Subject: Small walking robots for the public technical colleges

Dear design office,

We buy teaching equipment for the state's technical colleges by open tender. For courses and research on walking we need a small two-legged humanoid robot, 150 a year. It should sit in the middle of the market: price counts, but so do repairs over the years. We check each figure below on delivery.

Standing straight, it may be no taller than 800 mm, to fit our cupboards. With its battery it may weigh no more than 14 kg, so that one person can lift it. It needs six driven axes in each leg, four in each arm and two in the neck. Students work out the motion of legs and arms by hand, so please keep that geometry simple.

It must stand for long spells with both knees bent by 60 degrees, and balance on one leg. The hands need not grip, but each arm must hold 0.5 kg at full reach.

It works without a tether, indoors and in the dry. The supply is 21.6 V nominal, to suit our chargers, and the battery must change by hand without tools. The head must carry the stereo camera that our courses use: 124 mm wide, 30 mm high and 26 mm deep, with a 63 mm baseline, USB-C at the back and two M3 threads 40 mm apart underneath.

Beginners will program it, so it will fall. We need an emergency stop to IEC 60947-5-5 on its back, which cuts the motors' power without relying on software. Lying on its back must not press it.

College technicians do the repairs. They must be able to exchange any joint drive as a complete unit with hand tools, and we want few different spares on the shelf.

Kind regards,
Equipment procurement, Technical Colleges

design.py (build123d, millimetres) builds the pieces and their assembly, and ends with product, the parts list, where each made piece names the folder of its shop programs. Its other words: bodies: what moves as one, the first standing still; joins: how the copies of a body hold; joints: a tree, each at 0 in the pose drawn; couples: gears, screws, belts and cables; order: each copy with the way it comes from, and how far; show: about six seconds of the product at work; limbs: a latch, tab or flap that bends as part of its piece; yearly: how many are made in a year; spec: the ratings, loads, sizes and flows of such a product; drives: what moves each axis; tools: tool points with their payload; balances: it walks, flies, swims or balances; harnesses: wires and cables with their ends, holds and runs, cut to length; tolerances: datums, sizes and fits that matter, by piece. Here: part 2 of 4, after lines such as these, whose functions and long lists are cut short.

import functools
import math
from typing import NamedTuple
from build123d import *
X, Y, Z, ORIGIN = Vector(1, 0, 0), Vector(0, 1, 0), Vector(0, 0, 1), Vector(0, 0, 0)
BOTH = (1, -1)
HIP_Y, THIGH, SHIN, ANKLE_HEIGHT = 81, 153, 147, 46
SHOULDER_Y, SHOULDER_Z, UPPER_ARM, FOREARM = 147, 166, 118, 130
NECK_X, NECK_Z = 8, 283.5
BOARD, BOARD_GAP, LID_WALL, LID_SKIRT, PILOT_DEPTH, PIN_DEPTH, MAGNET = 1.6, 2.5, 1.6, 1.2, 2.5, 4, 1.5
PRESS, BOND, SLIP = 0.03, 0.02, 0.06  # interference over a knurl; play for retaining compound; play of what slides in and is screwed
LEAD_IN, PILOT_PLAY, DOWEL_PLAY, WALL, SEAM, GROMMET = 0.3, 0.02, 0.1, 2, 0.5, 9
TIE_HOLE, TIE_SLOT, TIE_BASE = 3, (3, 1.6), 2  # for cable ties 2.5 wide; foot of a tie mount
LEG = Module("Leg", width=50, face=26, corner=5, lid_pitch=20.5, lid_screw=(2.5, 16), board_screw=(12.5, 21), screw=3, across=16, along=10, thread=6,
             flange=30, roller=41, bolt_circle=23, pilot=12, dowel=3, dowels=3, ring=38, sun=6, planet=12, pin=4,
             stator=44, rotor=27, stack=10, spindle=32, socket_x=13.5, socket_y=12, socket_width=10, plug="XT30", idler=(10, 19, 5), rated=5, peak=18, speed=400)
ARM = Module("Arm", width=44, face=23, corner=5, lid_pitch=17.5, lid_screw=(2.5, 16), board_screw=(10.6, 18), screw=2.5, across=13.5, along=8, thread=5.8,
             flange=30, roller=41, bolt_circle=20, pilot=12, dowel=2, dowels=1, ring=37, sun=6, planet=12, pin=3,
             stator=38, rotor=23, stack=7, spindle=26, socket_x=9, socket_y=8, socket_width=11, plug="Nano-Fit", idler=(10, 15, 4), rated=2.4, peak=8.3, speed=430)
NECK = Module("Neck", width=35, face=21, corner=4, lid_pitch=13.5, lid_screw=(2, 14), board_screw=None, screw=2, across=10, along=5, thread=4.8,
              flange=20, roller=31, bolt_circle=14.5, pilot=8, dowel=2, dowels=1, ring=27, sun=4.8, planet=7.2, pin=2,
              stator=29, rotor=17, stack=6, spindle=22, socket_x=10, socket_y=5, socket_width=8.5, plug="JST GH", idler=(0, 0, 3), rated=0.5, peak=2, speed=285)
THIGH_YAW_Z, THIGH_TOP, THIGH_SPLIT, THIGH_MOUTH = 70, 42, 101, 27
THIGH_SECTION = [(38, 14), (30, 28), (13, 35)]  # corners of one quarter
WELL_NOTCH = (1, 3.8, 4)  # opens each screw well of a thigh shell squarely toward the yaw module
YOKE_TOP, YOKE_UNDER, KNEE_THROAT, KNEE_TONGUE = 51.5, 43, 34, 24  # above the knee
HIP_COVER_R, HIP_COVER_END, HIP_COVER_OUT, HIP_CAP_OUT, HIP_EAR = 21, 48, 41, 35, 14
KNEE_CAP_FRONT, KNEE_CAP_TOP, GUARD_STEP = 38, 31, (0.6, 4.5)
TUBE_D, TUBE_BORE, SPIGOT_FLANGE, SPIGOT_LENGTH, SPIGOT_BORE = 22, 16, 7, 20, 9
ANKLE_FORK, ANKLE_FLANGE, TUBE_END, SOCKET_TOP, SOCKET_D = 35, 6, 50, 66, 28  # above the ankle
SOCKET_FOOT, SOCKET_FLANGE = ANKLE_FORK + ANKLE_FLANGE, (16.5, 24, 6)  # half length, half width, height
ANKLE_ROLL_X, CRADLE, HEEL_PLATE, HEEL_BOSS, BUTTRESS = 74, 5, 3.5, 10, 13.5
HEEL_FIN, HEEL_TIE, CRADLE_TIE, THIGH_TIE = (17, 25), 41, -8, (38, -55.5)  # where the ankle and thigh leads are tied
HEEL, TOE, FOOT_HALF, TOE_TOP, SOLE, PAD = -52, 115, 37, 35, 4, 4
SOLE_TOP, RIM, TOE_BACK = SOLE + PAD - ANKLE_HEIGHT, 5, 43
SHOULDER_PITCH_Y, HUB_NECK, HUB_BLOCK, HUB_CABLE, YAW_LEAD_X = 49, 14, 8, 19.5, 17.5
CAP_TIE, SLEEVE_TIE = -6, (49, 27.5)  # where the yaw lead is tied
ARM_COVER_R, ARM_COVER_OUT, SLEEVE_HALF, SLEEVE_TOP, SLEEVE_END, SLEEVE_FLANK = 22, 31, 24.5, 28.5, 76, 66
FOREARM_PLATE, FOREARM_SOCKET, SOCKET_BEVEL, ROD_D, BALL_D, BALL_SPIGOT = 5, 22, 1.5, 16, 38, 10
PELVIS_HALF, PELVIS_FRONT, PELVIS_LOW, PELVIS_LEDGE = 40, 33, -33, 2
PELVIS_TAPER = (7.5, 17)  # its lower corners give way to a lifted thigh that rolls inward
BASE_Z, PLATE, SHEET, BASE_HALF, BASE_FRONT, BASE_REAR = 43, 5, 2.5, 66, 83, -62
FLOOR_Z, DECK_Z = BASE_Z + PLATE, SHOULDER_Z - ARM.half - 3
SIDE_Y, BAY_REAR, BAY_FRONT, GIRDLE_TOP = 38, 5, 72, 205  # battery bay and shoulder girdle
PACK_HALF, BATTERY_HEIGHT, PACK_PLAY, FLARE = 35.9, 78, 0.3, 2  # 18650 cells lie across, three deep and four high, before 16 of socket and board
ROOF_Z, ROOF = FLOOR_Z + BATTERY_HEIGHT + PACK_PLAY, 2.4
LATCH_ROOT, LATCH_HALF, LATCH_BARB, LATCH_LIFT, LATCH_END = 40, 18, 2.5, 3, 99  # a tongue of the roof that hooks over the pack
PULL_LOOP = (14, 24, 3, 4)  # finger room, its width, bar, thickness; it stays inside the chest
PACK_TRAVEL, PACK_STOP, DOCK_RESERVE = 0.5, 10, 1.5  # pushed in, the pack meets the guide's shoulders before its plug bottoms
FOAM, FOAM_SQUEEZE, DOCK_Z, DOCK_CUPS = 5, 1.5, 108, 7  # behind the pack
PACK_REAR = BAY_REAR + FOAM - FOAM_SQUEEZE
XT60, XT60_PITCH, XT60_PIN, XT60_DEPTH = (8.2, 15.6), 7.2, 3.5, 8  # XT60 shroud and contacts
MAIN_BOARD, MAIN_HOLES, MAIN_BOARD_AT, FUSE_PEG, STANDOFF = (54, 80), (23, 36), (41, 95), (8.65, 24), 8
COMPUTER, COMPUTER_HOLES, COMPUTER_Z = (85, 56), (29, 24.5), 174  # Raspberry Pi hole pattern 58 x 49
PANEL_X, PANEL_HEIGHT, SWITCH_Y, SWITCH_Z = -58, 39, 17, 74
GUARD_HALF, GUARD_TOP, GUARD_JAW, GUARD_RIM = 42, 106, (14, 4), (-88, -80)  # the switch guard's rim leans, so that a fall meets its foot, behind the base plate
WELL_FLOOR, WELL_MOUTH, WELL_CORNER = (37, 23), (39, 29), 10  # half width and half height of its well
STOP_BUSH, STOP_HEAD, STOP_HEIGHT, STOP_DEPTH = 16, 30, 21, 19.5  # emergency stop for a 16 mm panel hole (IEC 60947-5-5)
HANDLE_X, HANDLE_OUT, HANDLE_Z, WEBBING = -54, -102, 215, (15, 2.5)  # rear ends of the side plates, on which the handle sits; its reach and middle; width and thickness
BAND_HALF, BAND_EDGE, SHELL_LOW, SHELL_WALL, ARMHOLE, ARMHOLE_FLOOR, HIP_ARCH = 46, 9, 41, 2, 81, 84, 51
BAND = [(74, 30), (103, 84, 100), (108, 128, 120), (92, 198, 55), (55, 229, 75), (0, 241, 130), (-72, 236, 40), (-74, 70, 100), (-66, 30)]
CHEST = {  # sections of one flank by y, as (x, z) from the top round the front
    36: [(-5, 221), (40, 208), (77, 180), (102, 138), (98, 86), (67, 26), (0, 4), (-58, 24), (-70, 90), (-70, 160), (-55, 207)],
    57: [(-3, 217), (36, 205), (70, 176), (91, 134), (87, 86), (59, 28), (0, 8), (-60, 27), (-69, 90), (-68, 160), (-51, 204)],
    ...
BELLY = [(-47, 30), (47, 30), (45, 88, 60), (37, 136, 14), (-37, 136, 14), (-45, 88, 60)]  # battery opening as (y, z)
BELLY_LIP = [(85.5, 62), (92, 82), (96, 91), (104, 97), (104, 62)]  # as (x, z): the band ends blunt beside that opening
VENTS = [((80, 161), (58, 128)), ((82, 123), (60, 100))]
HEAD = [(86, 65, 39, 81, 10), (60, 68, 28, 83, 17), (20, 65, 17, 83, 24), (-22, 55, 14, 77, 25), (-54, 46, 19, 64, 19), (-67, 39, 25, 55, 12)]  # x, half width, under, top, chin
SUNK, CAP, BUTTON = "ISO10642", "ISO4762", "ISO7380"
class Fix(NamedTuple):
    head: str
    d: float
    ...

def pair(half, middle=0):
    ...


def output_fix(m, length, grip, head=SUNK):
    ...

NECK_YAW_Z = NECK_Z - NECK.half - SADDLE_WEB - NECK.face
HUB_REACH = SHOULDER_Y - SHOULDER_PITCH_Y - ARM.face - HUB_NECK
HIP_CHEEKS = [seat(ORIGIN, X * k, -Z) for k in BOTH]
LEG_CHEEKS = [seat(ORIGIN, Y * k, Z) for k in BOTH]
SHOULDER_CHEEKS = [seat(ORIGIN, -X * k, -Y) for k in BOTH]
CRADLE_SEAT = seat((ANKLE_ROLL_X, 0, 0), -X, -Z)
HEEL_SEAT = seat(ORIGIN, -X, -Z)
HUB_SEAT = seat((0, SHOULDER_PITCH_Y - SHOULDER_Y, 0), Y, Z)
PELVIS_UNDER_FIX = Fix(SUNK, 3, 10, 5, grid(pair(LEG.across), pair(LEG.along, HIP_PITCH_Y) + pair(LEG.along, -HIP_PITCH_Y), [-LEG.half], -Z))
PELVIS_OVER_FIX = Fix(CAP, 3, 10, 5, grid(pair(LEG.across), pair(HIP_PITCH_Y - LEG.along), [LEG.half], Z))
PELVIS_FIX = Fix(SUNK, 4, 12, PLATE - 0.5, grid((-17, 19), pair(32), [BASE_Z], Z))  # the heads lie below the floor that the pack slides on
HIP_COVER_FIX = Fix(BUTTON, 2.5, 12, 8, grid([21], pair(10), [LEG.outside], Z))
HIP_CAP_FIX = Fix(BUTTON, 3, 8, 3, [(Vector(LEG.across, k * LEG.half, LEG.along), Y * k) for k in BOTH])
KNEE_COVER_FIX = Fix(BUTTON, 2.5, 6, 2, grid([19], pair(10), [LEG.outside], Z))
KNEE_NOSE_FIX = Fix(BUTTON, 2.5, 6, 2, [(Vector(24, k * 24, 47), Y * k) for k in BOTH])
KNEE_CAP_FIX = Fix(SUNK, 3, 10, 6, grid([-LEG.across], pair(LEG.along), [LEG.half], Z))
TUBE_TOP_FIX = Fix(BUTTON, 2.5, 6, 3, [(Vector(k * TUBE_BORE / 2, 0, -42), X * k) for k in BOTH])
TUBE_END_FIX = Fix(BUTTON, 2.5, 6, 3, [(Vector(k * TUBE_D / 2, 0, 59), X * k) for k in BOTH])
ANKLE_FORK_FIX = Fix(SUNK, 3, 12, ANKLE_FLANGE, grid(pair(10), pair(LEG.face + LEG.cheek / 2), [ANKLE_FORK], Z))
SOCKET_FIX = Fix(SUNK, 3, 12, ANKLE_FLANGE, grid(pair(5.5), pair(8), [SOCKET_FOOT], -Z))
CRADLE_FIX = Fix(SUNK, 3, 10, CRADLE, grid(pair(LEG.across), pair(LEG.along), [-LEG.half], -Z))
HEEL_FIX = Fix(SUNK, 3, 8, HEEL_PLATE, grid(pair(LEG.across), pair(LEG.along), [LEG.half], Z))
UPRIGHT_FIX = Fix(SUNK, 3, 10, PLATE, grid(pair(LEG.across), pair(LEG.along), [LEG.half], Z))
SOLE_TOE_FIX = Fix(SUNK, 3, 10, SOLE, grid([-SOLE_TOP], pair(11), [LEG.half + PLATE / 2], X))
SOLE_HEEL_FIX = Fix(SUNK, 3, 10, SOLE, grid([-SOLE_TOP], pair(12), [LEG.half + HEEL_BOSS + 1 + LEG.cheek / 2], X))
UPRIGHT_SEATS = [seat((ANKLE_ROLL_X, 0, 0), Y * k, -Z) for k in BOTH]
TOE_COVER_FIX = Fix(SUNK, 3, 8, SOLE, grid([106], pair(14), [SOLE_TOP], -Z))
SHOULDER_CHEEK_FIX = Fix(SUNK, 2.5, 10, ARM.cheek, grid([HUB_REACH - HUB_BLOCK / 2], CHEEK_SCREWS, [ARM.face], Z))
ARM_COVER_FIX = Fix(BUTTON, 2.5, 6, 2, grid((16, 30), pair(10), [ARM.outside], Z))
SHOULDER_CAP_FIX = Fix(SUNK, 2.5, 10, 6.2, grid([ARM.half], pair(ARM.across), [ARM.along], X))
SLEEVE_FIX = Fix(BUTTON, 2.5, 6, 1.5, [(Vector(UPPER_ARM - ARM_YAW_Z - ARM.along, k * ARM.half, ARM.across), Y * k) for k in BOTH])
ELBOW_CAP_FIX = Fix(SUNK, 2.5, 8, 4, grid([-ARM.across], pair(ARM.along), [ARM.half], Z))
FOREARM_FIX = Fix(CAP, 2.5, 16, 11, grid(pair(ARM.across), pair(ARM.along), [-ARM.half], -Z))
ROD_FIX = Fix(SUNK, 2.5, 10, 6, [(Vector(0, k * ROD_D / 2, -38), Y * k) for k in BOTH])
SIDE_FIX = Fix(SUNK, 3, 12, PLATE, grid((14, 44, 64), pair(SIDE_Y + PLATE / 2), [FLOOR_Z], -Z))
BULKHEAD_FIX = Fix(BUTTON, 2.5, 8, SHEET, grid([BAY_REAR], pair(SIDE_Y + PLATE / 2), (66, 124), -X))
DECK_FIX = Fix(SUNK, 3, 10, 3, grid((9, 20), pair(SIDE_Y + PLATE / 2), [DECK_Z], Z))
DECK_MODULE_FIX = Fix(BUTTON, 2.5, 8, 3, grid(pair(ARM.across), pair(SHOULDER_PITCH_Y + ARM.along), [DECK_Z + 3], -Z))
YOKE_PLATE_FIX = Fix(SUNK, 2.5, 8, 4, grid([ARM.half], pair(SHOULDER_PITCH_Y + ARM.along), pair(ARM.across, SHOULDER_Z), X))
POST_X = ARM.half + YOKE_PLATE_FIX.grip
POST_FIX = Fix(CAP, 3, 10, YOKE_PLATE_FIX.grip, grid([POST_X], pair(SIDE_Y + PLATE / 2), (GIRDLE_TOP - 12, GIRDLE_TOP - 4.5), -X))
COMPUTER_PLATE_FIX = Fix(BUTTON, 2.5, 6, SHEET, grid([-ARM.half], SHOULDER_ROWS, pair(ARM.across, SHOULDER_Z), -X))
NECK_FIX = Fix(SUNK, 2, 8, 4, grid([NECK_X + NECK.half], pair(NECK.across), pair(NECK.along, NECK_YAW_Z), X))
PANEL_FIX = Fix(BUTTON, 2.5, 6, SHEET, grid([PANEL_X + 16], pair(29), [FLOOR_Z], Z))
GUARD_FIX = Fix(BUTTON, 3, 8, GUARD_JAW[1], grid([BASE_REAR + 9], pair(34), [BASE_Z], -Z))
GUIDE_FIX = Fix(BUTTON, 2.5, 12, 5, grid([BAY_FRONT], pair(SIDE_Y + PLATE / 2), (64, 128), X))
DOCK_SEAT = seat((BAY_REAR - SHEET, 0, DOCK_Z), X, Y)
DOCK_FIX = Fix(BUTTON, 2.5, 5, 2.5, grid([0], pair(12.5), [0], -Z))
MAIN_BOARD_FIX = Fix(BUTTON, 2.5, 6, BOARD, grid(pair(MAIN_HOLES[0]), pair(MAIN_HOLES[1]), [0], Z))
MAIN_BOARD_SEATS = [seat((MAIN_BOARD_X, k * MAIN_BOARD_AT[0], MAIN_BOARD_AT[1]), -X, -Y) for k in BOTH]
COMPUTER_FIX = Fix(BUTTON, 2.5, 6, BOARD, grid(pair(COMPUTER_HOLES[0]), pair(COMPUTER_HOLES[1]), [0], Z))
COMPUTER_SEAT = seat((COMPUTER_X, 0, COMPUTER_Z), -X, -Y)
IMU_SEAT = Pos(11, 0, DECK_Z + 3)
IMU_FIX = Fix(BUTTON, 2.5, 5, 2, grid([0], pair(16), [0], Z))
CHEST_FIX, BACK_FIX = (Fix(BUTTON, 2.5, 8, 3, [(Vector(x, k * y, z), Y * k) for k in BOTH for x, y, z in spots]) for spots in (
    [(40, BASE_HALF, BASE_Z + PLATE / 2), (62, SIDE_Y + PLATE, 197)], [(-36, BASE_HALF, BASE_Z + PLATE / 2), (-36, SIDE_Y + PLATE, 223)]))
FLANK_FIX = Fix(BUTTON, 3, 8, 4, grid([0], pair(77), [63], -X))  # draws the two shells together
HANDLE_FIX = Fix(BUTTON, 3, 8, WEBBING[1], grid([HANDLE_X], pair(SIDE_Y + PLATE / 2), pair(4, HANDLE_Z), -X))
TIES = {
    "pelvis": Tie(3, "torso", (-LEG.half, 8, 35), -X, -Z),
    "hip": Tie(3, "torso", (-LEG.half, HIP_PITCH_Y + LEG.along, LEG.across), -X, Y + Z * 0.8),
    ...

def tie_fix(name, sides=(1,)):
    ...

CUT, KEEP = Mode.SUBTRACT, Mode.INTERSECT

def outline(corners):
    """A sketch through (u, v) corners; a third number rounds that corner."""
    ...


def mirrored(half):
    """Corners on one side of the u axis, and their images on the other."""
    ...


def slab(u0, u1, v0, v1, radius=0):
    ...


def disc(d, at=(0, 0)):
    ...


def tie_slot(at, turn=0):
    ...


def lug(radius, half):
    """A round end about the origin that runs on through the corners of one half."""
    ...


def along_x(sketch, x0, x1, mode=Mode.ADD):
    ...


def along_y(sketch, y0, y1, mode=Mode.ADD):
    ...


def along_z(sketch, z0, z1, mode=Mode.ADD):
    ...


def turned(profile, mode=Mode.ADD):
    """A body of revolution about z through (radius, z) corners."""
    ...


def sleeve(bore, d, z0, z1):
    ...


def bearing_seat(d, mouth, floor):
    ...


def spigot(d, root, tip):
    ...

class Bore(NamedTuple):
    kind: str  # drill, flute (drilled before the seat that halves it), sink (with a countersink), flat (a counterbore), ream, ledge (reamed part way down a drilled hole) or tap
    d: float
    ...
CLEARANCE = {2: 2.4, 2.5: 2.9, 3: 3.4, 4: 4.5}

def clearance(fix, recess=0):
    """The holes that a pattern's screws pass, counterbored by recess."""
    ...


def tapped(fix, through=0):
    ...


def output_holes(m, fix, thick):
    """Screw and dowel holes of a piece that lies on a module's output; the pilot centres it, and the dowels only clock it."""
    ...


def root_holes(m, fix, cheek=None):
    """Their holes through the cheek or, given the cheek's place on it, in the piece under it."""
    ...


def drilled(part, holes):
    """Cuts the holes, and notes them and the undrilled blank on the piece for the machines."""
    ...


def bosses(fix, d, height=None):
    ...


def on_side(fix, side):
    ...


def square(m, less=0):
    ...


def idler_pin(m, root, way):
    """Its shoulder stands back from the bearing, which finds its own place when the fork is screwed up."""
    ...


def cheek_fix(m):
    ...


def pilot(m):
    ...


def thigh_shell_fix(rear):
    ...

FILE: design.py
def make_shin_tube():
    with BuildPart() as part:
        sleeve(TUBE_BORE, TUBE_D, TUBE_END - SHIN, -LEG.half - SPIGOT_FLANGE)
        top = [h._replace(depth=4) for h in clearance(TUBE_TOP_FIX)]
        return drilled(part, top + tapped(TUBE_END_FIX.at(Pos(Z=-SHIN)), 4))


def make_ankle_bridge():
    """Joins the ankle cheeks; the ankle lead leaves the socket by its groove."""
    with BuildPart() as part:
        along_z(slab(-16.5, 17, -LEG.outside - 1.5, LEG.outside + 1.5, 3), ANKLE_FORK, SOCKET_FOOT)
        along_z(slab(-30, 4, -GROMMET / 2, GROMMET / 2, 4.3), SOCKET_FOOT - GROMMET / 2, SOCKET_FOOT, CUT)
        return drilled(part, clearance(ANKLE_FORK_FIX) + clearance(SOCKET_FIX))


def make_ankle_socket():
    x, y, high = SOCKET_FLANGE
    with BuildPart() as part:
        along_z(slab(-x, x, -y, y, 3), SOCKET_FOOT, SOCKET_FOOT + high)
        along_z(disc(SOCKET_D), SOCKET_FOOT, SOCKET_TOP)
        along_z(disc(11), SOCKET_FOOT, SOCKET_TOP, CUT)
        bearing_seat(TUBE_D + 0.1, SOCKET_TOP, TUBE_END)
        along_z(slab(-30, 0, -GROMMET / 2, GROMMET / 2), SOCKET_FOOT, SOCKET_FOOT + GROMMET / 2, CUT)
        return drilled(part, tapped(SOCKET_FIX) + [h._replace(depth=4) for h in clearance(TUBE_END_FIX)])


def make_ankle_cradle():
    """Lies on the roll output and carries the pitch module; two holes that meet in each edge take the roll lead's tie."""
    r = LEG.flange / 2 + 1
    eyes = [Bore("drill", TIE_HOLE + 1, Vector(LEG.half + CRADLE, y, ANKLE_ROLL_X - CRADLE_TIE), X, CRADLE) for y in pair(r - 4.5)]
    eyes += [Bore("drill", TIE_HOLE, Vector(LEG.half + CRADLE / 2, k * r, ANKLE_ROLL_X - CRADLE_TIE), Y * k, 3.5) for k in BOTH]
    with BuildPart() as part:
        along_z(lug(r, [(LEG.half + CRADLE, r)]), LEG.face, LEG.outside)
        along_z(slab(LEG.half, LEG.half + CRADLE, -r, r), LEG.outside, ANKLE_ROLL_X + LEG.across + 5)
        pilot(LEG)
        return drilled(part, output_holes(LEG, cheek_fix(LEG), LEG.cheek) + clearance(CRADLE_FIX.at(CRADLE_SEAT.inverse())) + eyes)


def make_heel_pivot():
    """Its boss keeps the heel upright clear of the roll lead; the pitch lead is tied to its fin, which stands between the plugs."""
    inner, outer = HEEL_FIN
    plate = [(20.5, -15, 4), (20.5, 15, 4), (1.5, 15, 3.2), (1.5, outer)]
    with BuildPart() as part:
        along_z(outline(plate + [(-u, v, *r) for u, v, *r in reversed(plate)]), LEG.half, LEG.half + HEEL_PLATE)
        along_z(slab(-1.5, 1.5, inner, outer), LEG.half, HEEL_TIE + 3.5)
        along_z(disc(20), LEG.half + HEEL_PLATE, LEG.half + HEEL_BOSS)
        idler_pin(LEG, LEG.half + HEEL_BOSS, 1)
        return drilled(part, clearance(HEEL_FIX) + [Bore("drill", TIE_HOLE, Vector(1.5, inner + TIE_HOLE, HEEL_TIE), X, 3)])


def make_heel_upright():
    face, flare = LEG.half + HEEL_BOSS + 1, [(6, 12.5, 10), (-SOLE_TOP - 8, 19, 6), (-SOLE_TOP, 19)]
    with BuildPart() as part:
        along_z(lug(12.5, flare), face, face + LEG.cheek)
        along_z(outline(mirrored([(0, 12.5), *flare])), face, face + BUTTRESS)
        along_z(slab(-10, -SOLE_TOP - 4, -10, 10, 6), face + LEG.cheek, face + BUTTRESS, CUT)
        bearing_seat(LEG.idler[1] + BOND, face, face + LEG.idler[2])
        along_z(disc(LEG.idler[1] - 2), face, face + LEG.cheek, CUT)
        return drilled(part, tapped(SOLE_HEEL_FIX))


def make_toe_upright():
    with BuildPart() as part:
        along_z(outline(mirrored([(-SOLE_TOP, 20), (-22, 20, 4)])), LEG.half, LEG.half + PLATE)
        return drilled(part, clearance(UPRIGHT_FIX) + tapped(SOLE_TOE_FIX))


def footprint(less=0):
    return outline(mirrored([(TOE - less, FOOT_HALF - less, 18 - less), (HEEL + less, FOOT_HALF - less, 6 - less)]))


SOLE_FIXES = [SOLE_TOE_FIX.at(s) for s in UPRIGHT_SEATS] + [SOLE_HEEL_FIX.at(HEEL_SEAT), TOE_COVER_FIX]


def make_sole_plate():
    with BuildPart() as part:
        along_z(footprint(WALL + 0.3), SOLE_TOP - SOLE, SOLE_TOP)
        along_z(slab(-22, 48, -27, 27, 8), SOLE_TOP - 1.5, SOLE_TOP, CUT)
        return drilled(part, [h for fix in SOLE_FIXES for h in clearance(fix)])


def make_sole_pad():
    """Its rim guards the sole plate behind the toe cover; the sole's screws come out through its holes."""
    with BuildPart() as part:
        along_z(footprint(), 0, PAD + RIM)
        along_z(footprint(WALL), PAD, PAD + RIM, CUT)
        along_z(slab(TOE_BACK - SEAM, TOE, -50, 50), PAD, PAD + RIM, CUT)
        with Locations(*[(p.X, p.Y) for fix in SOLE_FIXES for p, _ in fix.spots]):
            Hole(3.5)
    return part.part


def toe_box(less):
    with BuildPart() as part:
        along_z(footprint(less), SOLE_TOP - SOLE - less, TOE_TOP - less)
        along_z(slab(HEEL, TOE_BACK - less, -50, 50), -60, 60, CUT)
        fillet(part.edges().group_by(Axis.Z)[-1].sort_by(Axis.X)[1:], 14 - less)
    return part.part


def make_toe_cover():
    """A tall toe cap over the roll module that sweeps down to the sole's rim."""
    rim = SOLE_TOP - SOLE + RIM
    scoop = [(HEEL - 5, rim), (TOE_BACK + 1, rim), (58, rim + 11, 14), (86, rim + 13, 9), (87, 3, 24), (64, 26, 16), (60, 45), (HEEL - 5, 45)]
    with BuildPart() as part:
        add(toe_box(0))
        add(toe_box(WALL), mode=CUT)
        along_y(outline(scoop), -50, 50, CUT)
        for p, _ in TOE_COVER_FIX.spots:
            along_z(slab(p.X - 5, TOE - 1, p.Y - 5, p.Y + 5), SOLE_TOP, SOLE_TOP + 8)
        return drilled(part, [Bore("drill", 4, p, out, 6, False) for p, out in TOE_COVER_FIX.spots])


def make_hip_cap(side):
    """Guards the roll module's sockets; both leads leave by its open rear, tied to its ear."""
    def section(less):
        return outline(mirrored([(HIP_CAP_OUT - less, 19.5 - less / 2, 3), (21.5 - less / 2, 31 - less, 3), (9 - less, 31 - less)]))
    with BuildPart() as part:
        along_z(section(0), -LEG.half, LEG.half)
        along_z(section(1.6), -LEG.half, LEG.half - WALL, CUT)
        along_z(square(LEG, -0.3), 0, LEG.half, CUT)
        bosses(HIP_CAP_FIX, 9, 5)
        along_x(Pos(side * HIP_EAR) * slab(-4, 4, -LEG.half - 7, 3 - LEG.half, 1.5), HIP_CAP_OUT - 1.6, HIP_CAP_OUT)  # above the hip cover's sweep
        along_z(slab(HIP_CAP_OUT - 0.6, HIP_CAP_OUT, -0.5, 0.5), -LEG.half, LEG.half, CUT)
        eye = Bore("drill", TIE_HOLE, Vector(HIP_CAP_OUT, side * HIP_EAR, -LEG.half - 3.5), X, 1.6)
        return drilled(part, clearance(HIP_CAP_FIX, 5) + [eye])


def blister(radius, end, z0, z1, edge):
    """A round-ended strip whose top edge is rounded, but not at its open end."""
    with BuildPart() as part:
        along_z(lug(radius, [(end, radius)]), z0, z1)
        fillet(part.edges().group_by(Axis.Z)[-1].sort_by(Axis.X)[:-1], edge)
    return part.part


def make_hip_cover():
    with BuildPart() as part:
        add(blister(HIP_COVER_R + 1, HIP_COVER_END, LEG.face + 1, HIP_COVER_OUT, 9))
        add(blister(HIP_COVER_R - 0.7, HIP_COVER_END + 1, LEG.face, HIP_COVER_OUT - WALL, 6.5), mode=CUT)
        bosses(HIP_COVER_FIX, 7.5)
        return drilled(part, clearance(HIP_COVER_FIX, 2))


def thigh_section(less=0):
    (a, b), (c, d), (e, f) = THIGH_SECTION
    quarter = [(a - less, b - less / 4, 8), (c - less * 0.7, d - less * 0.8, 8), (e - less / 5, f - less, 8)]
    return outline(mirrored(quarter + [(-u, v, r) for u, v, r in reversed(quarter)]))


def thigh_body(less):
    # Its sides lean in at the top, to pass the pelvis
    with BuildPart() as part:
        along_z(thigh_section(less), -THIGH_SPLIT, -THIGH_TOP)
        along_x(outline([(v, u) for u, v in mirrored([(-THIGH_TOP, THIGH_MOUTH - 1.1 * less), (-THIGH_TOP - 60, THIGH_MOUTH + 30 - 1.1 * less)])]), -50, 50, KEEP)
    return part.part


def make_thigh_shell(rear):
    fix = thigh_shell_fix(rear).at(HIP_CHEEKS[0])
    with BuildPart() as part:
        add(thigh_body(0))
        add(thigh_body(WALL), mode=CUT)
        for p, out in fix.spots:
            along_z(slab(LEG.half + 0.3, 33, *sorted((p.Y, p.Y + 9 * out.Y))), p.Z - 4.5, p.Z + 4.5)
            with Locations(Vector(LEG.half + 0.3 + WELL_NOTCH[0] / 2, p.Y, p.Z) + out * (fix.grip + WELL_NOTCH[1] / 2)):
                Box(*WELL_NOTCH, mode=CUT)
        add(thigh_body(0), mode=KEEP)
        along_z(slab(-50, SEAM / 2, -50, 50), -THIGH_SPLIT, -THIGH_TOP, CUT)
        along_z(slab(0, 50, -HIP_COVER_R - 1.4, HIP_COVER_R + 1.4), -HIP_COVER_END - 0.4, -THIGH_TOP, CUT)
        if rear:  # hood over the knee lead, with an eye to tie the yaw lead to
            along_z(outline(mirrored([(42, 17, 4), (34.5, 19)])), -THIGH_SPLIT, -58)
            along_z(slab(28, 40, -15.5, 15.5, 2), -THIGH_SPLIT, -THIGH_TOP, CUT)
            along_y(Pos(*THIGH_TIE) * outline([(4, -10), (4, 5.5, 1), (-4, 5.5, 1), (-4, -3), (2, -10)]) - tie_slot(THIGH_TIE), -4, 4)
        return drilled(part, clearance(fix, 10))


def make_knee_cover(side):
    """Half of the lower thigh: a faceted collar with a round tongue over the cheek; open behind for the shin."""
    top, inner, out = THIGH - THIGH_SPLIT - 1, LEG.face + 1, THIGH_SECTION[2][1]
    tongue = [(0, inner), (KNEE_TONGUE, inner), (KNEE_TONGUE, 30.4, 2), (THIGH_SECTION[2][0], out, 8), (0, out)]
    fixes = [KNEE_COVER_FIX.at(LEG_CHEEKS[0]), on_side(KNEE_NOSE_FIX, 1)]
    with BuildPart() as part:
        along_z(thigh_section(), KNEE_THROAT, top)
        along_z(thigh_section(WALL), KNEE_THROAT, top, CUT)
        along_z(slab(-50, 50, -50, SEAM / 2), 0, top, CUT)
        along_z(slab(-50, -KNEE_TONGUE, 0, 50), 0, top, CUT)
        along_z(outline(tongue[1:-1] + [(-u, v, *r) for u, v, *r in tongue[-2:0:-1]]), 0, top)
        revolve(outline(tongue), Axis.Y, 180)
        along_z(slab(20, 28.5, 24, 27.5), 42.5, top)
        along_y(lug(16.9, [(top, 16.9)]).rotate(Axis.Z, 90), inner - 1, LEG.outside, CUT)
        drilled(part, clearance(fixes[0], 2) + clearance(fixes[1], 8))
        if side < 0:
            mirror(about=Plane.XZ, mode=Mode.REPLACE)
    return part.part


def make_guard(m, front, top, back, radius, fix, way):
    """A hollow bumper over one corner of a module, stepped down along both edges; way is the side of x that it faces."""
    def profile(less):
        return outline([(way * u, v, *r) for u, v, *r in [(front - less - 3, 2 + less - m.half, 7 - less), (front - less, top - less, radius - less), (back, top - less), (back, 2 + less - m.half)]])
    half, (step, margin) = m.face - 1.5, GUARD_STEP
    with BuildPart() as part:
        along_y(profile(step), -half, half)
        fillet([e for e in part.edges() if abs(e.center().Y) > half - 0.1 and way * e.center().X > back + 1], 2)
        along_y(profile(0), margin - half, half - margin)
        along_y(profile(WALL), WALL - half, half - WALL, CUT)
        along_y(slab(-m.half - 0.3, m.half + 0.3, -2 * m.half, m.half + 0.3, m.corner), -half, half, CUT)
        bosses(fix, 8, top - m.half - 1)
        return drilled(part, clearance(fix))


def make_knee_cap():
    return make_guard(LEG, KNEE_CAP_FRONT, KNEE_CAP_TOP, -21, 20, KNEE_CAP_FIX, 1)


# ---------------------------------------------------------------- arm
HUB_FIX = output_fix(ARM, 16, 12, CAP)


def make_shoulder_hub():
    """The arm lead winds round its neck and passes the hole in its block."""
    neck = ARM.face + HUB_NECK
    sides = [h for c in SHOULDER_CHEEKS for h in tapped(SHOULDER_CHEEK_FIX.at(HUB_SEAT.inverse() * c))]
    with BuildPart() as part:
        along_z(disc(27), ARM.face, neck)
        along_z(outline(mirrored([(27, 8, 6), (17, ARM.face, 3), (-17, ARM.face, 3)])), neck, neck + HUB_BLOCK)
        pilot(ARM)
        way = Bore("drill", GROMMET, Vector(HUB_CABLE, 0, neck + HUB_BLOCK), Z, HUB_BLOCK)
        dowels = [h for c in SHOULDER_CHEEKS for h in root_holes(ARM, SHOULDER_CHEEK_FIX, HUB_SEAT.inverse() * c)]  # on both sides, for a left or a right arm
        return drilled(part, output_holes(ARM, HUB_FIX, HUB_NECK + HUB_BLOCK) + sides + dowels + [way])


def make_shoulder_cover():
    with BuildPart() as part:
        add(blister(ARM_COVER_R, HUB_REACH, ARM.face + 1, ARM_COVER_OUT, 4))
        along_z(lug(19, [(HUB_REACH, 19)]), ARM.face, ARM.outside, CUT)
        return drilled(part, clearance(ARM_COVER_FIX, 2))


def make_shoulder_cap():
    """Wraps three flanks of the roll module, with room under it for the yaw lead."""
    top = ARM.half + SHOULDER_CAP_FIX.grip
    out = top - 1.7
    with BuildPart() as part:
        along_z(outline(mirrored([(top, top, 9), (-ARM.half, top)])), -ARM.half, ARM.half)
        along_z(outline(mirrored([(out, out, 7), (-ARM.half, out)])), -ARM.half, 14.5, CUT)
        along_z(square(ARM, -SEAM), 0, ARM.half, CUT)
        along_z(slab(-ARM.half, 0, -ARM.half - SEAM, ARM.half + SEAM), 0, ARM.half, CUT)
        bosses(SHOULDER_CAP_FIX, 8, 5)
        along_y(tie_slot((CAP_TIE, 2.5 - YAW_LEAD_X)), -top, top, CUT)  # the yaw lead is tied through it and round the open edge
        along_x(slab(-14, 14, -30, -11, 3), ARM.half, top, CUT)  # over the sockets
        return drilled(part, clearance(SHOULDER_CAP_FIX))


def make_arm_cover(idler):
    """Half of the sleeve round the yaw module, with a tongue over the elbow cheek; its flanks leave the rim of the lid bare."""
    low, top = UPPER_ARM - SLEEVE_END, UPPER_ARM - SLEEVE_TOP
    with BuildPart() as part:
        along_x(outline([(-SLEEVE_HALF, SEAM / 2), (SLEEVE_HALF, SEAM / 2), (SLEEVE_HALF, ARM_COVER_OUT, 6), (-SLEEVE_HALF, ARM_COVER_OUT, 6)]), low, top)
        add(blister(ARM_COVER_R, low, ARM.face + 1, ARM_COVER_OUT, 4))
        along_x(slab(-ARM.half - 0.4, ARM.half + 0.4, -10, ARM.outside, 3), low + 0.01, top, CUT)
        along_x(slab(-ARM.half - 0.4, ARM.half + 0.4, -10, ARM.face + 1), low, top, CUT)
        along_x(slab(-SLEEVE_HALF, SLEEVE_HALF, -10, ARM.face + 1), low, UPPER_ARM - SLEEVE_FLANK, CUT)
        along_z(lug(19, [(top, 19)]), ARM.face, ARM.outside, CUT)
        holes = clearance(ARM_COVER_FIX, 2)
        if idler:  # way in for the yaw lead, with an eye to tie it to
            along_z(slab(48, 62, -14, 14, 4), ARM.outside, ARM_COVER_OUT, CUT)
            along_y(Pos(*SLEEVE_TIE) * slab(-5, 5.5, -3.5, 3.5) - tie_slot(SLEEVE_TIE, 90), -3, 3)
        else:
            bosses(SLEEVE_FIX, 8)
            holes += clearance(SLEEVE_FIX, 2)
        return drilled(part, holes)


def make_elbow_cap():
    return make_guard(ARM, 33, 26, 4, 12, ELBOW_CAP_FIX, -1)


def make_forearm_plate():
    with BuildPart() as part:
        along_z(slab(-ARM.half, ARM.half, -21, 21, 3), -ARM.half - FOREARM_PLATE, -ARM.half)
        return drilled(part, clearance(FOREARM_FIX._replace(grip=FOREARM_PLATE)))


def make_forearm_socket(bevel=SOCKET_BEVEL):
    root = -ARM.half - FOREARM_PLATE
    fix = FOREARM_FIX.at(Pos(Z=-FOREARM_PLATE))._replace(grip=FOREARM_FIX.grip - FOREARM_PLATE)
    with BuildPart() as part:
        along_z(slab(-18, 18, -14, 14, 7), root - FOREARM_SOCKET, root)
        if bevel:
            chamfer(part.edges().group_by(Axis.Z)[0], bevel)
        bearing_seat(ROD_D, root - FOREARM_SOCKET, root)
        return drilled(part, clearance(fix, FOREARM_SOCKET - fix.grip) + [h._replace(depth=7) for h in clearance(ROD_FIX)])


ROD_ROOT, ROD_SHOULDER, ROD_TIP = -ARM.half - FOREARM_PLATE, 17 - FOREARM, -FOREARM - 8


def make_forearm_rod():
    with BuildPart() as part:
        spigot(ROD_D - SLIP, ROD_SHOULDER, ROD_ROOT)
        spigot(BALL_SPIGOT - 0.1, ROD_SHOULDER, ROD_TIP)
        return drilled(part, tapped(ROD_FIX))


def make_ball_hand():
    with BuildPart() as part:
        Sphere(BALL_D / 2)
        along_z(disc(BALL_D), FOREARM + ROD_SHOULDER, BALL_D, CUT)
        along_z(disc(BALL_SPIGOT), FOREARM + ROD_TIP - 1, BALL_D, CUT)
    return part.part


# ---------------------------------------------------------------- pelvis and torso frame
def make_pelvis():
    """On its front two curved ribs run down from a ledge to the boss in the middle."""
    web, (inward, up) = LEG.half + 0.2, PELVIS_TAPER
    frame = [(BASE_Z, PELVIS_HALF), (PELVIS_LOW + up, PELVIS_HALF), (PELVIS_LOW, PELVIS_HALF - inward, 3)]
    pocket = [(22, 33, 5), (PELVIS_LOW + up - 4, 33, 12), (PELVIS_LOW + 5, 29.5, 5)]
    over_ribs, under_ribs = [(22, 26, 3.2), (13, 20, 14), (8, 10, 10)], [(-12, 10, 3), (3.5, 10, 3.2), (9.5, 22.5, 20), (22, 33, 3.2), *pocket[1:]]
    with BuildPart() as part:
        along_x(slab(-PELVIS_HALF, PELVIS_HALF, LEG.half + SLIP, BASE_Z), -LEG.half, web)
        along_x(slab(-PELVIS_HALF, PELVIS_HALF, -LEG.half - PELVIS_UNDER_FIX.grip, -LEG.half), -LEG.half, web)
        chamfer(part.edges().filter_by(Axis.X).group_by(Axis.Z)[0], 1.5)
        along_x(outline([(v, u, *r) for u, v, *r in mirrored(frame)]), web, PELVIS_FRONT)
        for corners, floor in ((pocket, 6), (over_ribs, 3), (under_ribs, 3)):
            along_x(outline([(v, u, r) for u, v, r in mirrored(corners)]), LEG.half + floor, PELVIS_FRONT, CUT)
        for y in pair(30.5):
            along_x(slab(y - 1.8, y + 1.8, -11, 5, 1.7), LEG.half + 1.5, PELVIS_FRONT, CUT)
        along_x(slab(-33, 33, 32, 60, 5), LEG.half + 3, PELVIS_FRONT, CUT)
        along_x(slab(-22, 22, 23, 31, 2), PELVIS_FRONT, PELVIS_FRONT + PELVIS_LEDGE)
        along_z(slab(-21, 21, -24, 24, 6), LEG.half + PELVIS_OVER_FIX.grip, BASE_Z, CUT)
        return drilled(part, clearance(PELVIS_UNDER_FIX) + clearance(PELVIS_OVER_FIX) + tapped(PELVIS_FIX) + tapped(tie_fix("pelvis", BOTH), 4))


KEY_HOLES = [Bore("drill", 6.5, Vector(p.X, p.Y, FLOOR_Z), Z, PLATE) for p, _ in PELVIS_OVER_FIX.spots]  # a hip module comes out with the torso left on


def make_base_plate():
    edge, below = [s for fix in (CHEST_FIX, BACK_FIX) for s in fix.spots if s[0].Z < FLOOR_Z], PLATE - PELVIS_FIX.grip
    sunk = [h._replace(at=h.at + Z * below, depth=PLATE, head=h.head + 2 * below) for h in clearance(PELVIS_FIX)]
    with BuildPart() as part:
        along_z(outline(mirrored([(BASE_FRONT, 45, 3), (69, 45, 6), (46, BASE_HALF, 6), (-42, BASE_HALF, 6), (BASE_REAR, 40, 6)])), BASE_Z, FLOOR_Z)
        along_z(slab(-43, -27, -24, 24, 6), BASE_Z, FLOOR_Z, CUT)
        for k in BOTH:
            along_z(slab(-28, 32, *sorted((k * 47, k * 61)), 6), BASE_Z + 2, FLOOR_Z, CUT)
        return drilled(part, KEY_HOLES + sunk + clearance(SIDE_FIX) + tapped(PANEL_FIX, PLATE) + tapped(GUARD_FIX, PLATE) + tapped(CHEST_FIX._replace(spots=edge)))


def make_side_plate():
    """Walls the battery bay, holds the shoulder girdle by the deck below and by its post above, and arches over to the shells' upper screws and the handle."""
    edge = [(BAY_REAR, FLOOR_Z), (BAY_FRONT, FLOOR_Z), (BAY_FRONT, 199, 12), (30, 225, 30), (-41, 228, 4), (HANDLE_X, HANDLE_Z + 7), (HANDLE_X, HANDLE_Z - 7), (POST_X, 215, 7),
            (POST_X, GIRDLE_TOP - 17, 2), (POST_X + 8, GIRDLE_TOP - 27, 8), (POST_X + 8, DECK_Z, 7), (BAY_REAR, DECK_Z)]
    shell = CHEST_FIX._replace(spots=[s for fix in (CHEST_FIX, BACK_FIX) for s in on_side(fix, 1).spots if s[0].Z > FLOOR_Z])
    with BuildPart() as part:
        along_y(outline(edge), SIDE_Y, SIDE_Y + PLATE)
        along_y(slab(BAY_REAR + 14, BAY_FRONT - 14, FLOOR_Z + 13, DECK_Z - 14, 12), SIDE_Y, SIDE_Y + PLATE, CUT)
        along_y(slab(POST_X + 19, BAY_FRONT - 11, DECK_Z + 6, GIRDLE_TOP - 20, 7), SIDE_Y, SIDE_Y + PLATE, CUT)
        return drilled(part, [h for fix in (SIDE_FIX, BULKHEAD_FIX, DECK_FIX, POST_FIX, GUIDE_FIX, HANDLE_FIX) for h in tapped(on_side(fix, 1))] + tapped(shell, PLATE))


def standoff_holes(fix, place):
    return [Bore("drill", 4.2, p - out * (STANDOFF - SHEET), out, SHEET) for p, out in fix.at(place).spots]


def xt60_outline(more=0):
    u, v = (size / 2 + more for size in XT60)
    return slab(-u, u, -v, v, 1.5 + more)


def make_bulkhead():
    with BuildPart() as part:
        along_x(slab(-70, 70, FLOOR_Z + 5, DECK_Z - 3, 5), BAY_REAR - SHEET, BAY_REAR)
        along_x(Pos(Y=DOCK_Z) * xt60_outline(0.7), BAY_REAR - SHEET, BAY_REAR, CUT)
        for k in BOTH:
            along_x(slab(*sorted((k * 22, k * 60)), 74, 116, 6), BAY_REAR - SHEET, BAY_REAR, CUT)
        return drilled(part, clearance(BULKHEAD_FIX) + tapped(DOCK_FIX.at(DOCK_SEAT), SHEET) + [h for s in MAIN_BOARD_SEATS for h in standoff_holes(MAIN_BOARD_FIX, s)])


def make_deck():
    with BuildPart() as part:
        along_z(outline(mirrored([(25, 63, 3), (-20, 63, 3), (-20, 24, 3), (-2, 24, 4)])), DECK_Z, DECK_Z + 3)
        return drilled(part, clearance(DECK_FIX) + clearance(DECK_MODULE_FIX) + tapped(IMU_FIX.at(IMU_SEAT), 3))

def make_computer_plate():
    """Its tongue holds the camera lead above the plug."""
    top, tip = COMPUTER_Z + 30, TIES["camera plug"].at[2] + 5
    edge = [(DECK_Z + 3.5, 62, 4), (top, 62, 4), (top, 7, 4), (tip, 7, 3)]
    with BuildPart() as part:
        along_x(outline([(v, u, r) for u, v, r in mirrored(edge)]), -ARM.half - SHEET, -ARM.half)
        along_x(slab(-22, 22, 154, 194, 6), -ARM.half - SHEET, -ARM.half, CUT)
        ties = [h for name in ("neck inlet", "camera plug") for h in tapped(tie_fix(name), SHEET)]
        return drilled(part, clearance(COMPUTER_PLATE_FIX) + standoff_holes(COMPUTER_FIX, COMPUTER_SEAT) + ties)


def make_neck_plate():
    """Ties the fronts of the shoulder modules to the side plates' posts and carries the neck's yaw module."""
    pad, low, high = NECK_X + NECK.half, SHOULDER_Z - 19, SHOULDER_Z + 19
    half = [(low, 62, 4), (high, 62, 4), (GIRDLE_TOP, 45, 4), (GIRDLE_TOP, 14, 8), (NECK_YAW_Z + 9, 14, 3)]
    with BuildPart() as part:
        along_x(outline([(v, u, r) for u, v, r in mirrored(half)]), ARM.half, pad + NECK_FIX.grip)
        along_y(slab(ARM.half, pad, GIRDLE_TOP + 14, NECK_Z), -70, 70, CUT)
        along_x(slab(-70, 70, low, NECK_Z) - slab(-24, 24, GIRDLE_TOP - 12, NECK_Z + 10, 6), POST_X, 40, CUT)
        along_x(slab(-30, 30, low + 10, high - 6, 8), ARM.half, POST_X, CUT)
        return drilled(part, clearance(YOKE_PLATE_FIX) + clearance(POST_FIX) + clearance(NECK_FIX))


def make_battery_guide():
    """Walls and roofs the pack, which slides on the base plate. Its mouth is flared, two ribs stand under the deck, and the lintel stops the latch.
    Two shoulders, backed by the bulkhead beside its screws, take a blow on the pack."""
    half, top, mouth = PACK_HALF + PACK_PLAY, ROOF_Z + ROOF, BAY_FRONT + GUIDE_FIX.grip
    out, frame, slot = SIDE_Y - 0.2, SIDE_Y + PLATE + 1, LATCH_HALF + 1
    latch = [(LATCH_ROOT, ROOF_Z), (BASE_FRONT, ROOF_Z), (BASE_FRONT, ROOF_Z - LATCH_BARB), (BASE_FRONT + 1.5, ROOF_Z - LATCH_BARB),
             (LATCH_END, ROOF_Z + FLARE), (LATCH_END, ROOF_Z + FLARE + 2), (BASE_FRONT, top), (LATCH_ROOT, top)]

    def bay(more):
        return slab(-half - more, half + more, BASE_Z, ROOF_Z + more, 3 + more)
    with BuildPart() as part:
        along_x(slab(-out, out, FLOOR_Z, top), BAY_REAR + 0.2, BAY_FRONT)
        along_x(outline([(frame, FLOOR_Z), (frame, top + 9, 6), (-frame, top + 9, 6), (-frame, FLOOR_Z)]), BAY_FRONT, mouth)
        for y in pair(27):
            along_x(slab(y - 1.5, y + 1.5, top, DECK_Z - 0.3), BAY_REAR + 1, 24)
        along_x(bay(0), PACK_REAR - PACK_TRAVEL, mouth, CUT)
        along_x(slab(PACK_STOP - half, half - PACK_STOP, BASE_Z, ROOF_Z, 3), BAY_REAR, PACK_REAR, CUT)
        loft([Plane.YZ.offset(x) * bay(more).face() for x, more in ((BAY_FRONT, 0), (mouth, FLARE))], mode=CUT)
        along_x(slab(-slot, slot, ROOF_Z - 1, top + LATCH_LIFT), LATCH_ROOT, mouth, CUT)
        along_y(outline(latch), -LATCH_HALF, LATCH_HALF)
        return drilled(part, clearance(GUIDE_FIX))


PANEL_HALF, PANEL_FOOT, ROCKER_HOLE, STOP_HOLE = 34, 21, (19.2, 12.9), STOP_BUSH + 0.2
PANEL_NOTCH = (14, 24)  # from here on, and so far to each side, the foot leaves the leg leads' window free


def make_switch_panel():
    with BuildPart() as part:
        along_y(outline([(0, PANEL_HEIGHT), (0, 0, 2 * SHEET), (PANEL_FOOT, 0), (PANEL_FOOT, SHEET), (SHEET, SHEET, SHEET), (SHEET, PANEL_HEIGHT)]), -PANEL_HALF, PANEL_HALF)
        along_z(slab(PANEL_NOTCH[0], PANEL_FOOT + 5, -PANEL_NOTCH[1], PANEL_NOTCH[1], 3), 0, SHEET, CUT)
        with Locations((0, SWITCH_Y, SWITCH_Z - FLOOR_Z)):
            Box(10, *ROCKER_HOLE, mode=CUT)
        along_x(disc(STOP_HOLE, (-SWITCH_Y, SWITCH_Z - FLOOR_Z)), 0, SHEET, CUT)
        return drilled(part, clearance(PANEL_FIX.at(Pos(-PANEL_X, 0, -FLOOR_Z))))


def board_outline(size):
    return slab(-size[0] / 2, size[0] / 2, -size[1] / 2, size[1] / 2, 3)


def make_board(size, holes):
    with BuildPart() as part:
        along_z(board_outline(size), 0, BOARD)
        with GridLocations(2 * holes[0], 2 * holes[1], 2, 2):
            Hole(1.35)
    return part.part


def make_power_board():
    with BuildPart() as part:
        add(make_board(MAIN_BOARD, MAIN_HOLES))
        with Locations(FUSE_PEG):
            Hole(1.2)
    return part.part


def make_computer():
    with BuildPart() as part:
        add(make_board(COMPUTER, COMPUTER_HOLES))
        for x in (-16, 0, 16):  # supply and two serial sockets
            along_z(slab(x - 4.5, x + 4.5, -28, -21), BOARD, BOARD + 6)
        along_z(slab(-4.5, 4.5, 20.5, 28), BOARD, BOARD + 3.4)  # USB-C
        for y in (-11, 9):  # USB-A and network
            along_z(slab(24, 42.5, y - 8, y + 8), BOARD, BOARD + 13.5)
    return part.part


def make_heat_sink():
    with BuildPart() as part:
        along_z(slab(-22, 18, -18, 18), BOARD, BOARD + 3)
        with Locations((-2, 0, BOARD + 7)), GridLocations(4.8, 0, 9, 1):
            Box(1.6, 36, 8)
    return part.part


def make_fan():
    with BuildPart() as part:
        along_z(slab(-15, 15, -15, 15, 3), 0, 7)
        along_z(disc(28), 0, 7, CUT)
        along_z(disc(13), 0, 7)
        with Locations((0, 0, 3.5)), PolarLocations(10.2, 7):
            Box(8.2, 0.8, 6, rotation=(40, 0, 0))
    return part.part


def make_battery_dock():
    """XT60E-M panel plug. Its wide holes let it be set to the pack before it is screwed tight."""
    mouth = SHEET + PACK_REAR - BAY_REAR + XT60_DEPTH + 0.5 - DOCK_RESERVE
    with BuildPart() as part:
        along_z(slab(-8, 8, -17, 17, 6), -DOCK_FIX.grip, 0)
        along_z(xt60_outline(), 0, mouth)
        along_z(xt60_outline(-0.7), mouth - XT60_DEPTH, mouth, CUT)
        for y in pair(XT60_PITCH / 2):
            along_z(disc(XT60_PIN, (0, y)), -DOCK_CUPS, mouth - 0.5)
        return drilled(part, [h._replace(d=3.2) for h in clearance(DOCK_FIX)])


def make_battery_pad():
    """Keeps the pack pressed against its latch."""
    with BuildPart() as part:
        along_z(slab(-4, 4, -31, 31, 2), 0, FOAM)
    return part.part


def make_battery():
    """Its nose is tapered. A finger pushed up through the loop lifts the latch and pulls the pack out."""
    rear, socket, (room, wide, bar, thick) = PACK_REAR, Pos(Y=DOCK_Z - FLOOR_Z), PULL_LOOP
    pull = slab(BAY_FRONT, BASE_FRONT + room + bar, -wide / 2 - bar, wide / 2 + bar, 6 + bar) - slab(BASE_FRONT, BASE_FRONT + room, -wide / 2, wide / 2, 6)
    with BuildPart() as part:
        along_x(slab(-PACK_HALF, PACK_HALF, 0, BATTERY_HEIGHT, 4), rear, BASE_FRONT)
        chamfer(part.edges().group_by(Axis.X)[0], FLARE)
        along_x(socket * xt60_outline(0.5), rear, rear + XT60_DEPTH + 0.5, CUT)
        along_x(socket * xt60_outline(-0.8), rear + 0.5, rear + XT60_DEPTH + 0.5)
        for z in pair(XT60_PITCH / 2):
            along_x(socket * disc(XT60_PIN, (0, z)), rear, rear + XT60_DEPTH, CUT)
        along_z(pull, BATTERY_HEIGHT - LATCH_LIFT - thick, BATTERY_HEIGHT - LATCH_LIFT)
        along_x(slab(-24, -22, 4, 46), BASE_FRONT - 0.6, BASE_FRONT, CUT)
    return part.part


def make_imu():
    with BuildPart() as part:
        along_z(slab(-9, 9, -20, 20, 3), 0, 2)
        along_z(slab(-9, 9, -12, 12, 1), 2, 11)
        return drilled(part, clearance(IMU_FIX))


def make_tie_mount(screw):
    """A saddle: the tie runs through both its arches, over the screw's head, and the lead lies between them."""
    along, across = screw + 1, screw + 2.5
    with BuildPart() as part:
        along_z(slab(-along, along, -across, across, 1), 0, TIE_BASE)
        for y in pair(across - 0.9):
            along_z(slab(-2.5, 2.5, y - 0.9, y + 0.9), TIE_BASE, TIE_BASE + 2.2)
        along_z(slab(-TIE_SLOT[0] / 2, TIE_SLOT[0] / 2, -across, across), TIE_BASE, TIE_BASE + 1.2, CUT)
        return drilled(part, clearance(Fix(SUNK, screw, 0, TIE_BASE, [(ORIGIN, Z)])))


def make_rocker_switch():
    with BuildPart() as part:
        along_z(slab(-9.5, 9.5, -6.35, 6.35), -11, 0)
        along_z(slab(-10.5, 10.5, -7.5, 7.5), 0, 2)
        along_y(outline([(-8, 2), (8, 2), (8, 5), (-8, 3)]), -5, 5)
        for x in pair(3.5):
            along_z(slab(x - 0.4, x + 0.4, -2.4, 2.4), -17, -11)
    return part.part


def make_stop_switch():
    """Its mushroom lies under the guard's rim, latches when struck, and lets go only when it is twisted."""
    r, head = STOP_BUSH / 2, STOP_HEAD / 2
    with BuildPart() as part:
        turned([(0, 5 - STOP_DEPTH), (r, 5 - STOP_DEPTH), (r, 0), (r + 3, 0), (r + 3, 6), (r + 1, 6), (r + 1, STOP_HEIGHT - 10), (head, STOP_HEIGHT - 10),
                (head, STOP_HEIGHT - 2, 3), (r - 2, STOP_HEIGHT, 12), (0, STOP_HEIGHT)])
        for x in pair(3.5):
            along_z(slab(x - 0.25, x + 0.25, -1.4, 1.4), -STOP_DEPTH, 5 - STOP_DEPTH)
    return part.part


def make_handle():
    """A loop of webbing, drawn slack; it runs between its screws, which stay in reach from behind."""
    wide, thick = WEBBING
    outer, end = SIDE_Y - 1, SIDE_Y + PLATE
    loop = [(HANDLE_OUT + thick, outer - thick, 10 - thick), (HANDLE_X, outer - thick), (HANDLE_X, end), (HANDLE_X - thick, end), (HANDLE_X - thick, outer), (HANDLE_OUT, outer, 10)]
    with BuildPart() as part:
        along_z(outline(mirrored(loop)), HANDLE_Z - wide / 2, HANDLE_Z + wide / 2)
        return drilled(part, clearance(HANDLE_FIX))


# ---------------------------------------------------------------- chest and back shells
def flank_rings(less):
    """The flank's sections, moved inward by less along the surface's normal."""
    rows = [[Vector(x, y, z) for x, z in ring] for y, ring in CHEST.items()]
    wires = []
    for i, row in enumerate(rows):
        before, after = rows[max(i - 1, 0)], rows[min(i + 1, len(rows) - 1)]
        inward = [(after[k] - before[k]).cross(row[(k + 1) % len(row)] - row[k - 1]).normalized() * less for k in range(len(row))]
        if i in (0, len(rows) - 1):
            inward = [Vector(n.X, -less, n.Z) for n in inward]
        wires.append(Wire([Edge.make_spline([p + n for p, n in zip(row, inward)], periodic=True, parameters=list(range(len(row) + 1)))]))
    return wires


@functools.cache
def torso_body(less):
    """The left half: a raised middle band and a flank that swells toward the shoulder."""
    with BuildSketch() as band:
        add(outline(BAND))
        if less:
            offset(amount=-less, kind=Kind.INTERSECTION)
    with BuildPart() as part:
        along_y(band.sketch, -less, BAND_HALF - less)
        fillet([e for e in part.edges().group_by(Axis.Y)[-1] if e.center().Z > SHELL_LOW], BAND_EDGE - less)
        add(Solid.make_loft(flank_rings(less)))
    return part.part


def guard_outline(more=0):
    half, low, top, corner = GUARD_HALF + more, BASE_Z - GUARD_JAW[1] - more, GUARD_TOP + more, WELL_CORNER + 3 + more
    return outline([(-half, low, 1.5), (half, low, 1.5), (half, top, corner), (-half, top, corner)])


def make_switch_guard():
    """Bears on the base plate's edge. Both switches lie sunk in its well, which flares so that finger and thumb can twist the mushroom."""
    face, jaw, low, over = PANEL_X - SEAM, BASE_REAR + GUARD_JAW[0], BASE_Z - GUARD_JAW[1], FLOOR_Z + 0.3
    side = [(GUARD_RIM[0], low, 2), (jaw, low, 1), (jaw, BASE_Z), (BASE_REAR, BASE_Z), (BASE_REAR, over), (face, over), (face, GUARD_TOP), (GUARD_RIM[1], GUARD_TOP)]
    well = [Plane.YZ.offset(x) * slab(-y, y, *pair(-z, SWITCH_Z), WELL_CORNER).face() for x, (y, z) in ((face - WALL, WELL_FLOOR), (GUARD_RIM[0], WELL_MOUTH))]
    with BuildPart() as part:
        along_y(outline(side), -GUARD_HALF, GUARD_HALF)
        along_x(guard_outline(), GUARD_RIM[0], jaw, Mode.INTERSECT)
        loft(well, mode=CUT)
        along_x(slab(SWITCH_Y - 13, SWITCH_Y + 13, SWITCH_Z - 11, SWITCH_Z + 11, 4), face - WALL, face, CUT)
        along_x(disc(STOP_HEAD + 2, (-SWITCH_Y, SWITCH_Z)), face - WALL, face, CUT)
        return drilled(part, clearance(GUARD_FIX))


def make_torso_shell(side):
    fix, shoulder = on_side(CHEST_FIX if side > 0 else BACK_FIX, 1), (0, SHOULDER_Z)
    openings = [along_z(slab(*sorted((side * SEAM / 2, -side * 150)), -10, 150), -20, 300), along_z(slab(-160, 160, -20, 160), -30, SHELL_LOW),
                along_y(disc(ARMHOLE, shoulder), ARMHOLE_FLOOR, 100), along_y(disc(58, shoulder), 70, 90), along_y(outline([(-36, 30), (-8, HIP_ARCH, 20), (22, HIP_ARCH, 20), (44, 30)]), 50, 100), along_z(slab(-44, 32, -21, 21, 6), 226, 260)]
    if side > 0:
        openings += [along_x(outline(BELLY), 60, 120), along_y(outline(BELLY_LIP), BAND_HALF - BAND_EDGE, BAND_HALF + 1)]
        for a, b in VENTS:
            with BuildSketch() as vent:
                SlotCenterPoint(((a[0] + b[0]) / 2, (a[1] + b[1]) / 2), a, 2.5)
            openings.append(along_y(vent.sketch, 54, 100))
    else:  # the switch guard's notch, the handle's slots and the fan vents
        openings.append(along_x(guard_outline(SEAM), -90, -50))
        openings.append(along_x(slab(SIDE_Y - 4.5, SIDE_Y + PLATE + 0.8, *pair(-WEBBING[0] / 2 - 1, HANDLE_Z), 1.5), -90, -45))
        openings += [along_x(slab(-24, 24, z, z + 3, 1.4), -90, -55) for z in range(COMPUTER_Z - 21, COMPUTER_Z + 15, 7)]
    for p, _ in fix.spots:
        openings += [along_y(disc(CLEARANCE[fix.d], (p.X, p.Z)), p.Y - 1, p.Y + 4), along_y(disc(5.5, (p.X, p.Z)), p.Y + fix.grip, p.Y + 16)]
    _, y, z = FLANK_FIX.spots[0][0]
    openings += [along_x(disc(d, (y, z)), *span) for d, *span in ((4, 0, 6), (CLEARANCE[FLANK_FIX.d], -FLANK_FIX.grip, 0), (6.5, -80, -FLANK_FIX.grip))]
    boss = along_x(slab(y - 4.5, y + 20, z - 4.5, z + 4.5, 4), *((0, 8) if side > 0 else (-80, 0)))
    openings[0] -= boss
    with BuildPart() as room:
        add(torso_body(SHELL_WALL))
        add([boss, along_y(disc(ARMHOLE + 2 * WALL, shoulder), ARMHOLE_FLOOR - WALL, 100, Mode.PRIVATE),
             *(along_y(disc(10, (p.X, p.Z)), p.Y, p.Y + (16 if p.Z < FLOOR_Z else 4), Mode.PRIVATE) for p, _ in fix.spots)], mode=CUT)
    with BuildPart() as part:
        add(torso_body(0))
        add([room.part, *openings], mode=CUT)
        mirror(about=Plane.XZ)
    return part.part


# ---------------------------------------------------------------- head
@functools.cache
def head_body(less):
    """Wide and flat at the camera, tapering to the rear, with a chamfered chin."""
    sections = []
    for x, half, under, top, chin in HEAD:
        corners = [(under + less, half - 1.1 * chin - less / 2, 14), (under + chin + less / 2, half - less, 11), (top - less, half - less - 2, 12 - less)]
        sections.append(Plane.YZ.offset(x + less * (x == HEAD[-1][0]) + less * (x == HEAD[0][0]) / 4) * outline([(v, u, r) for u, v, r in mirrored(corners)]))
    with BuildPart() as part:
        loft([s.face() for s in sections])
    return part.part
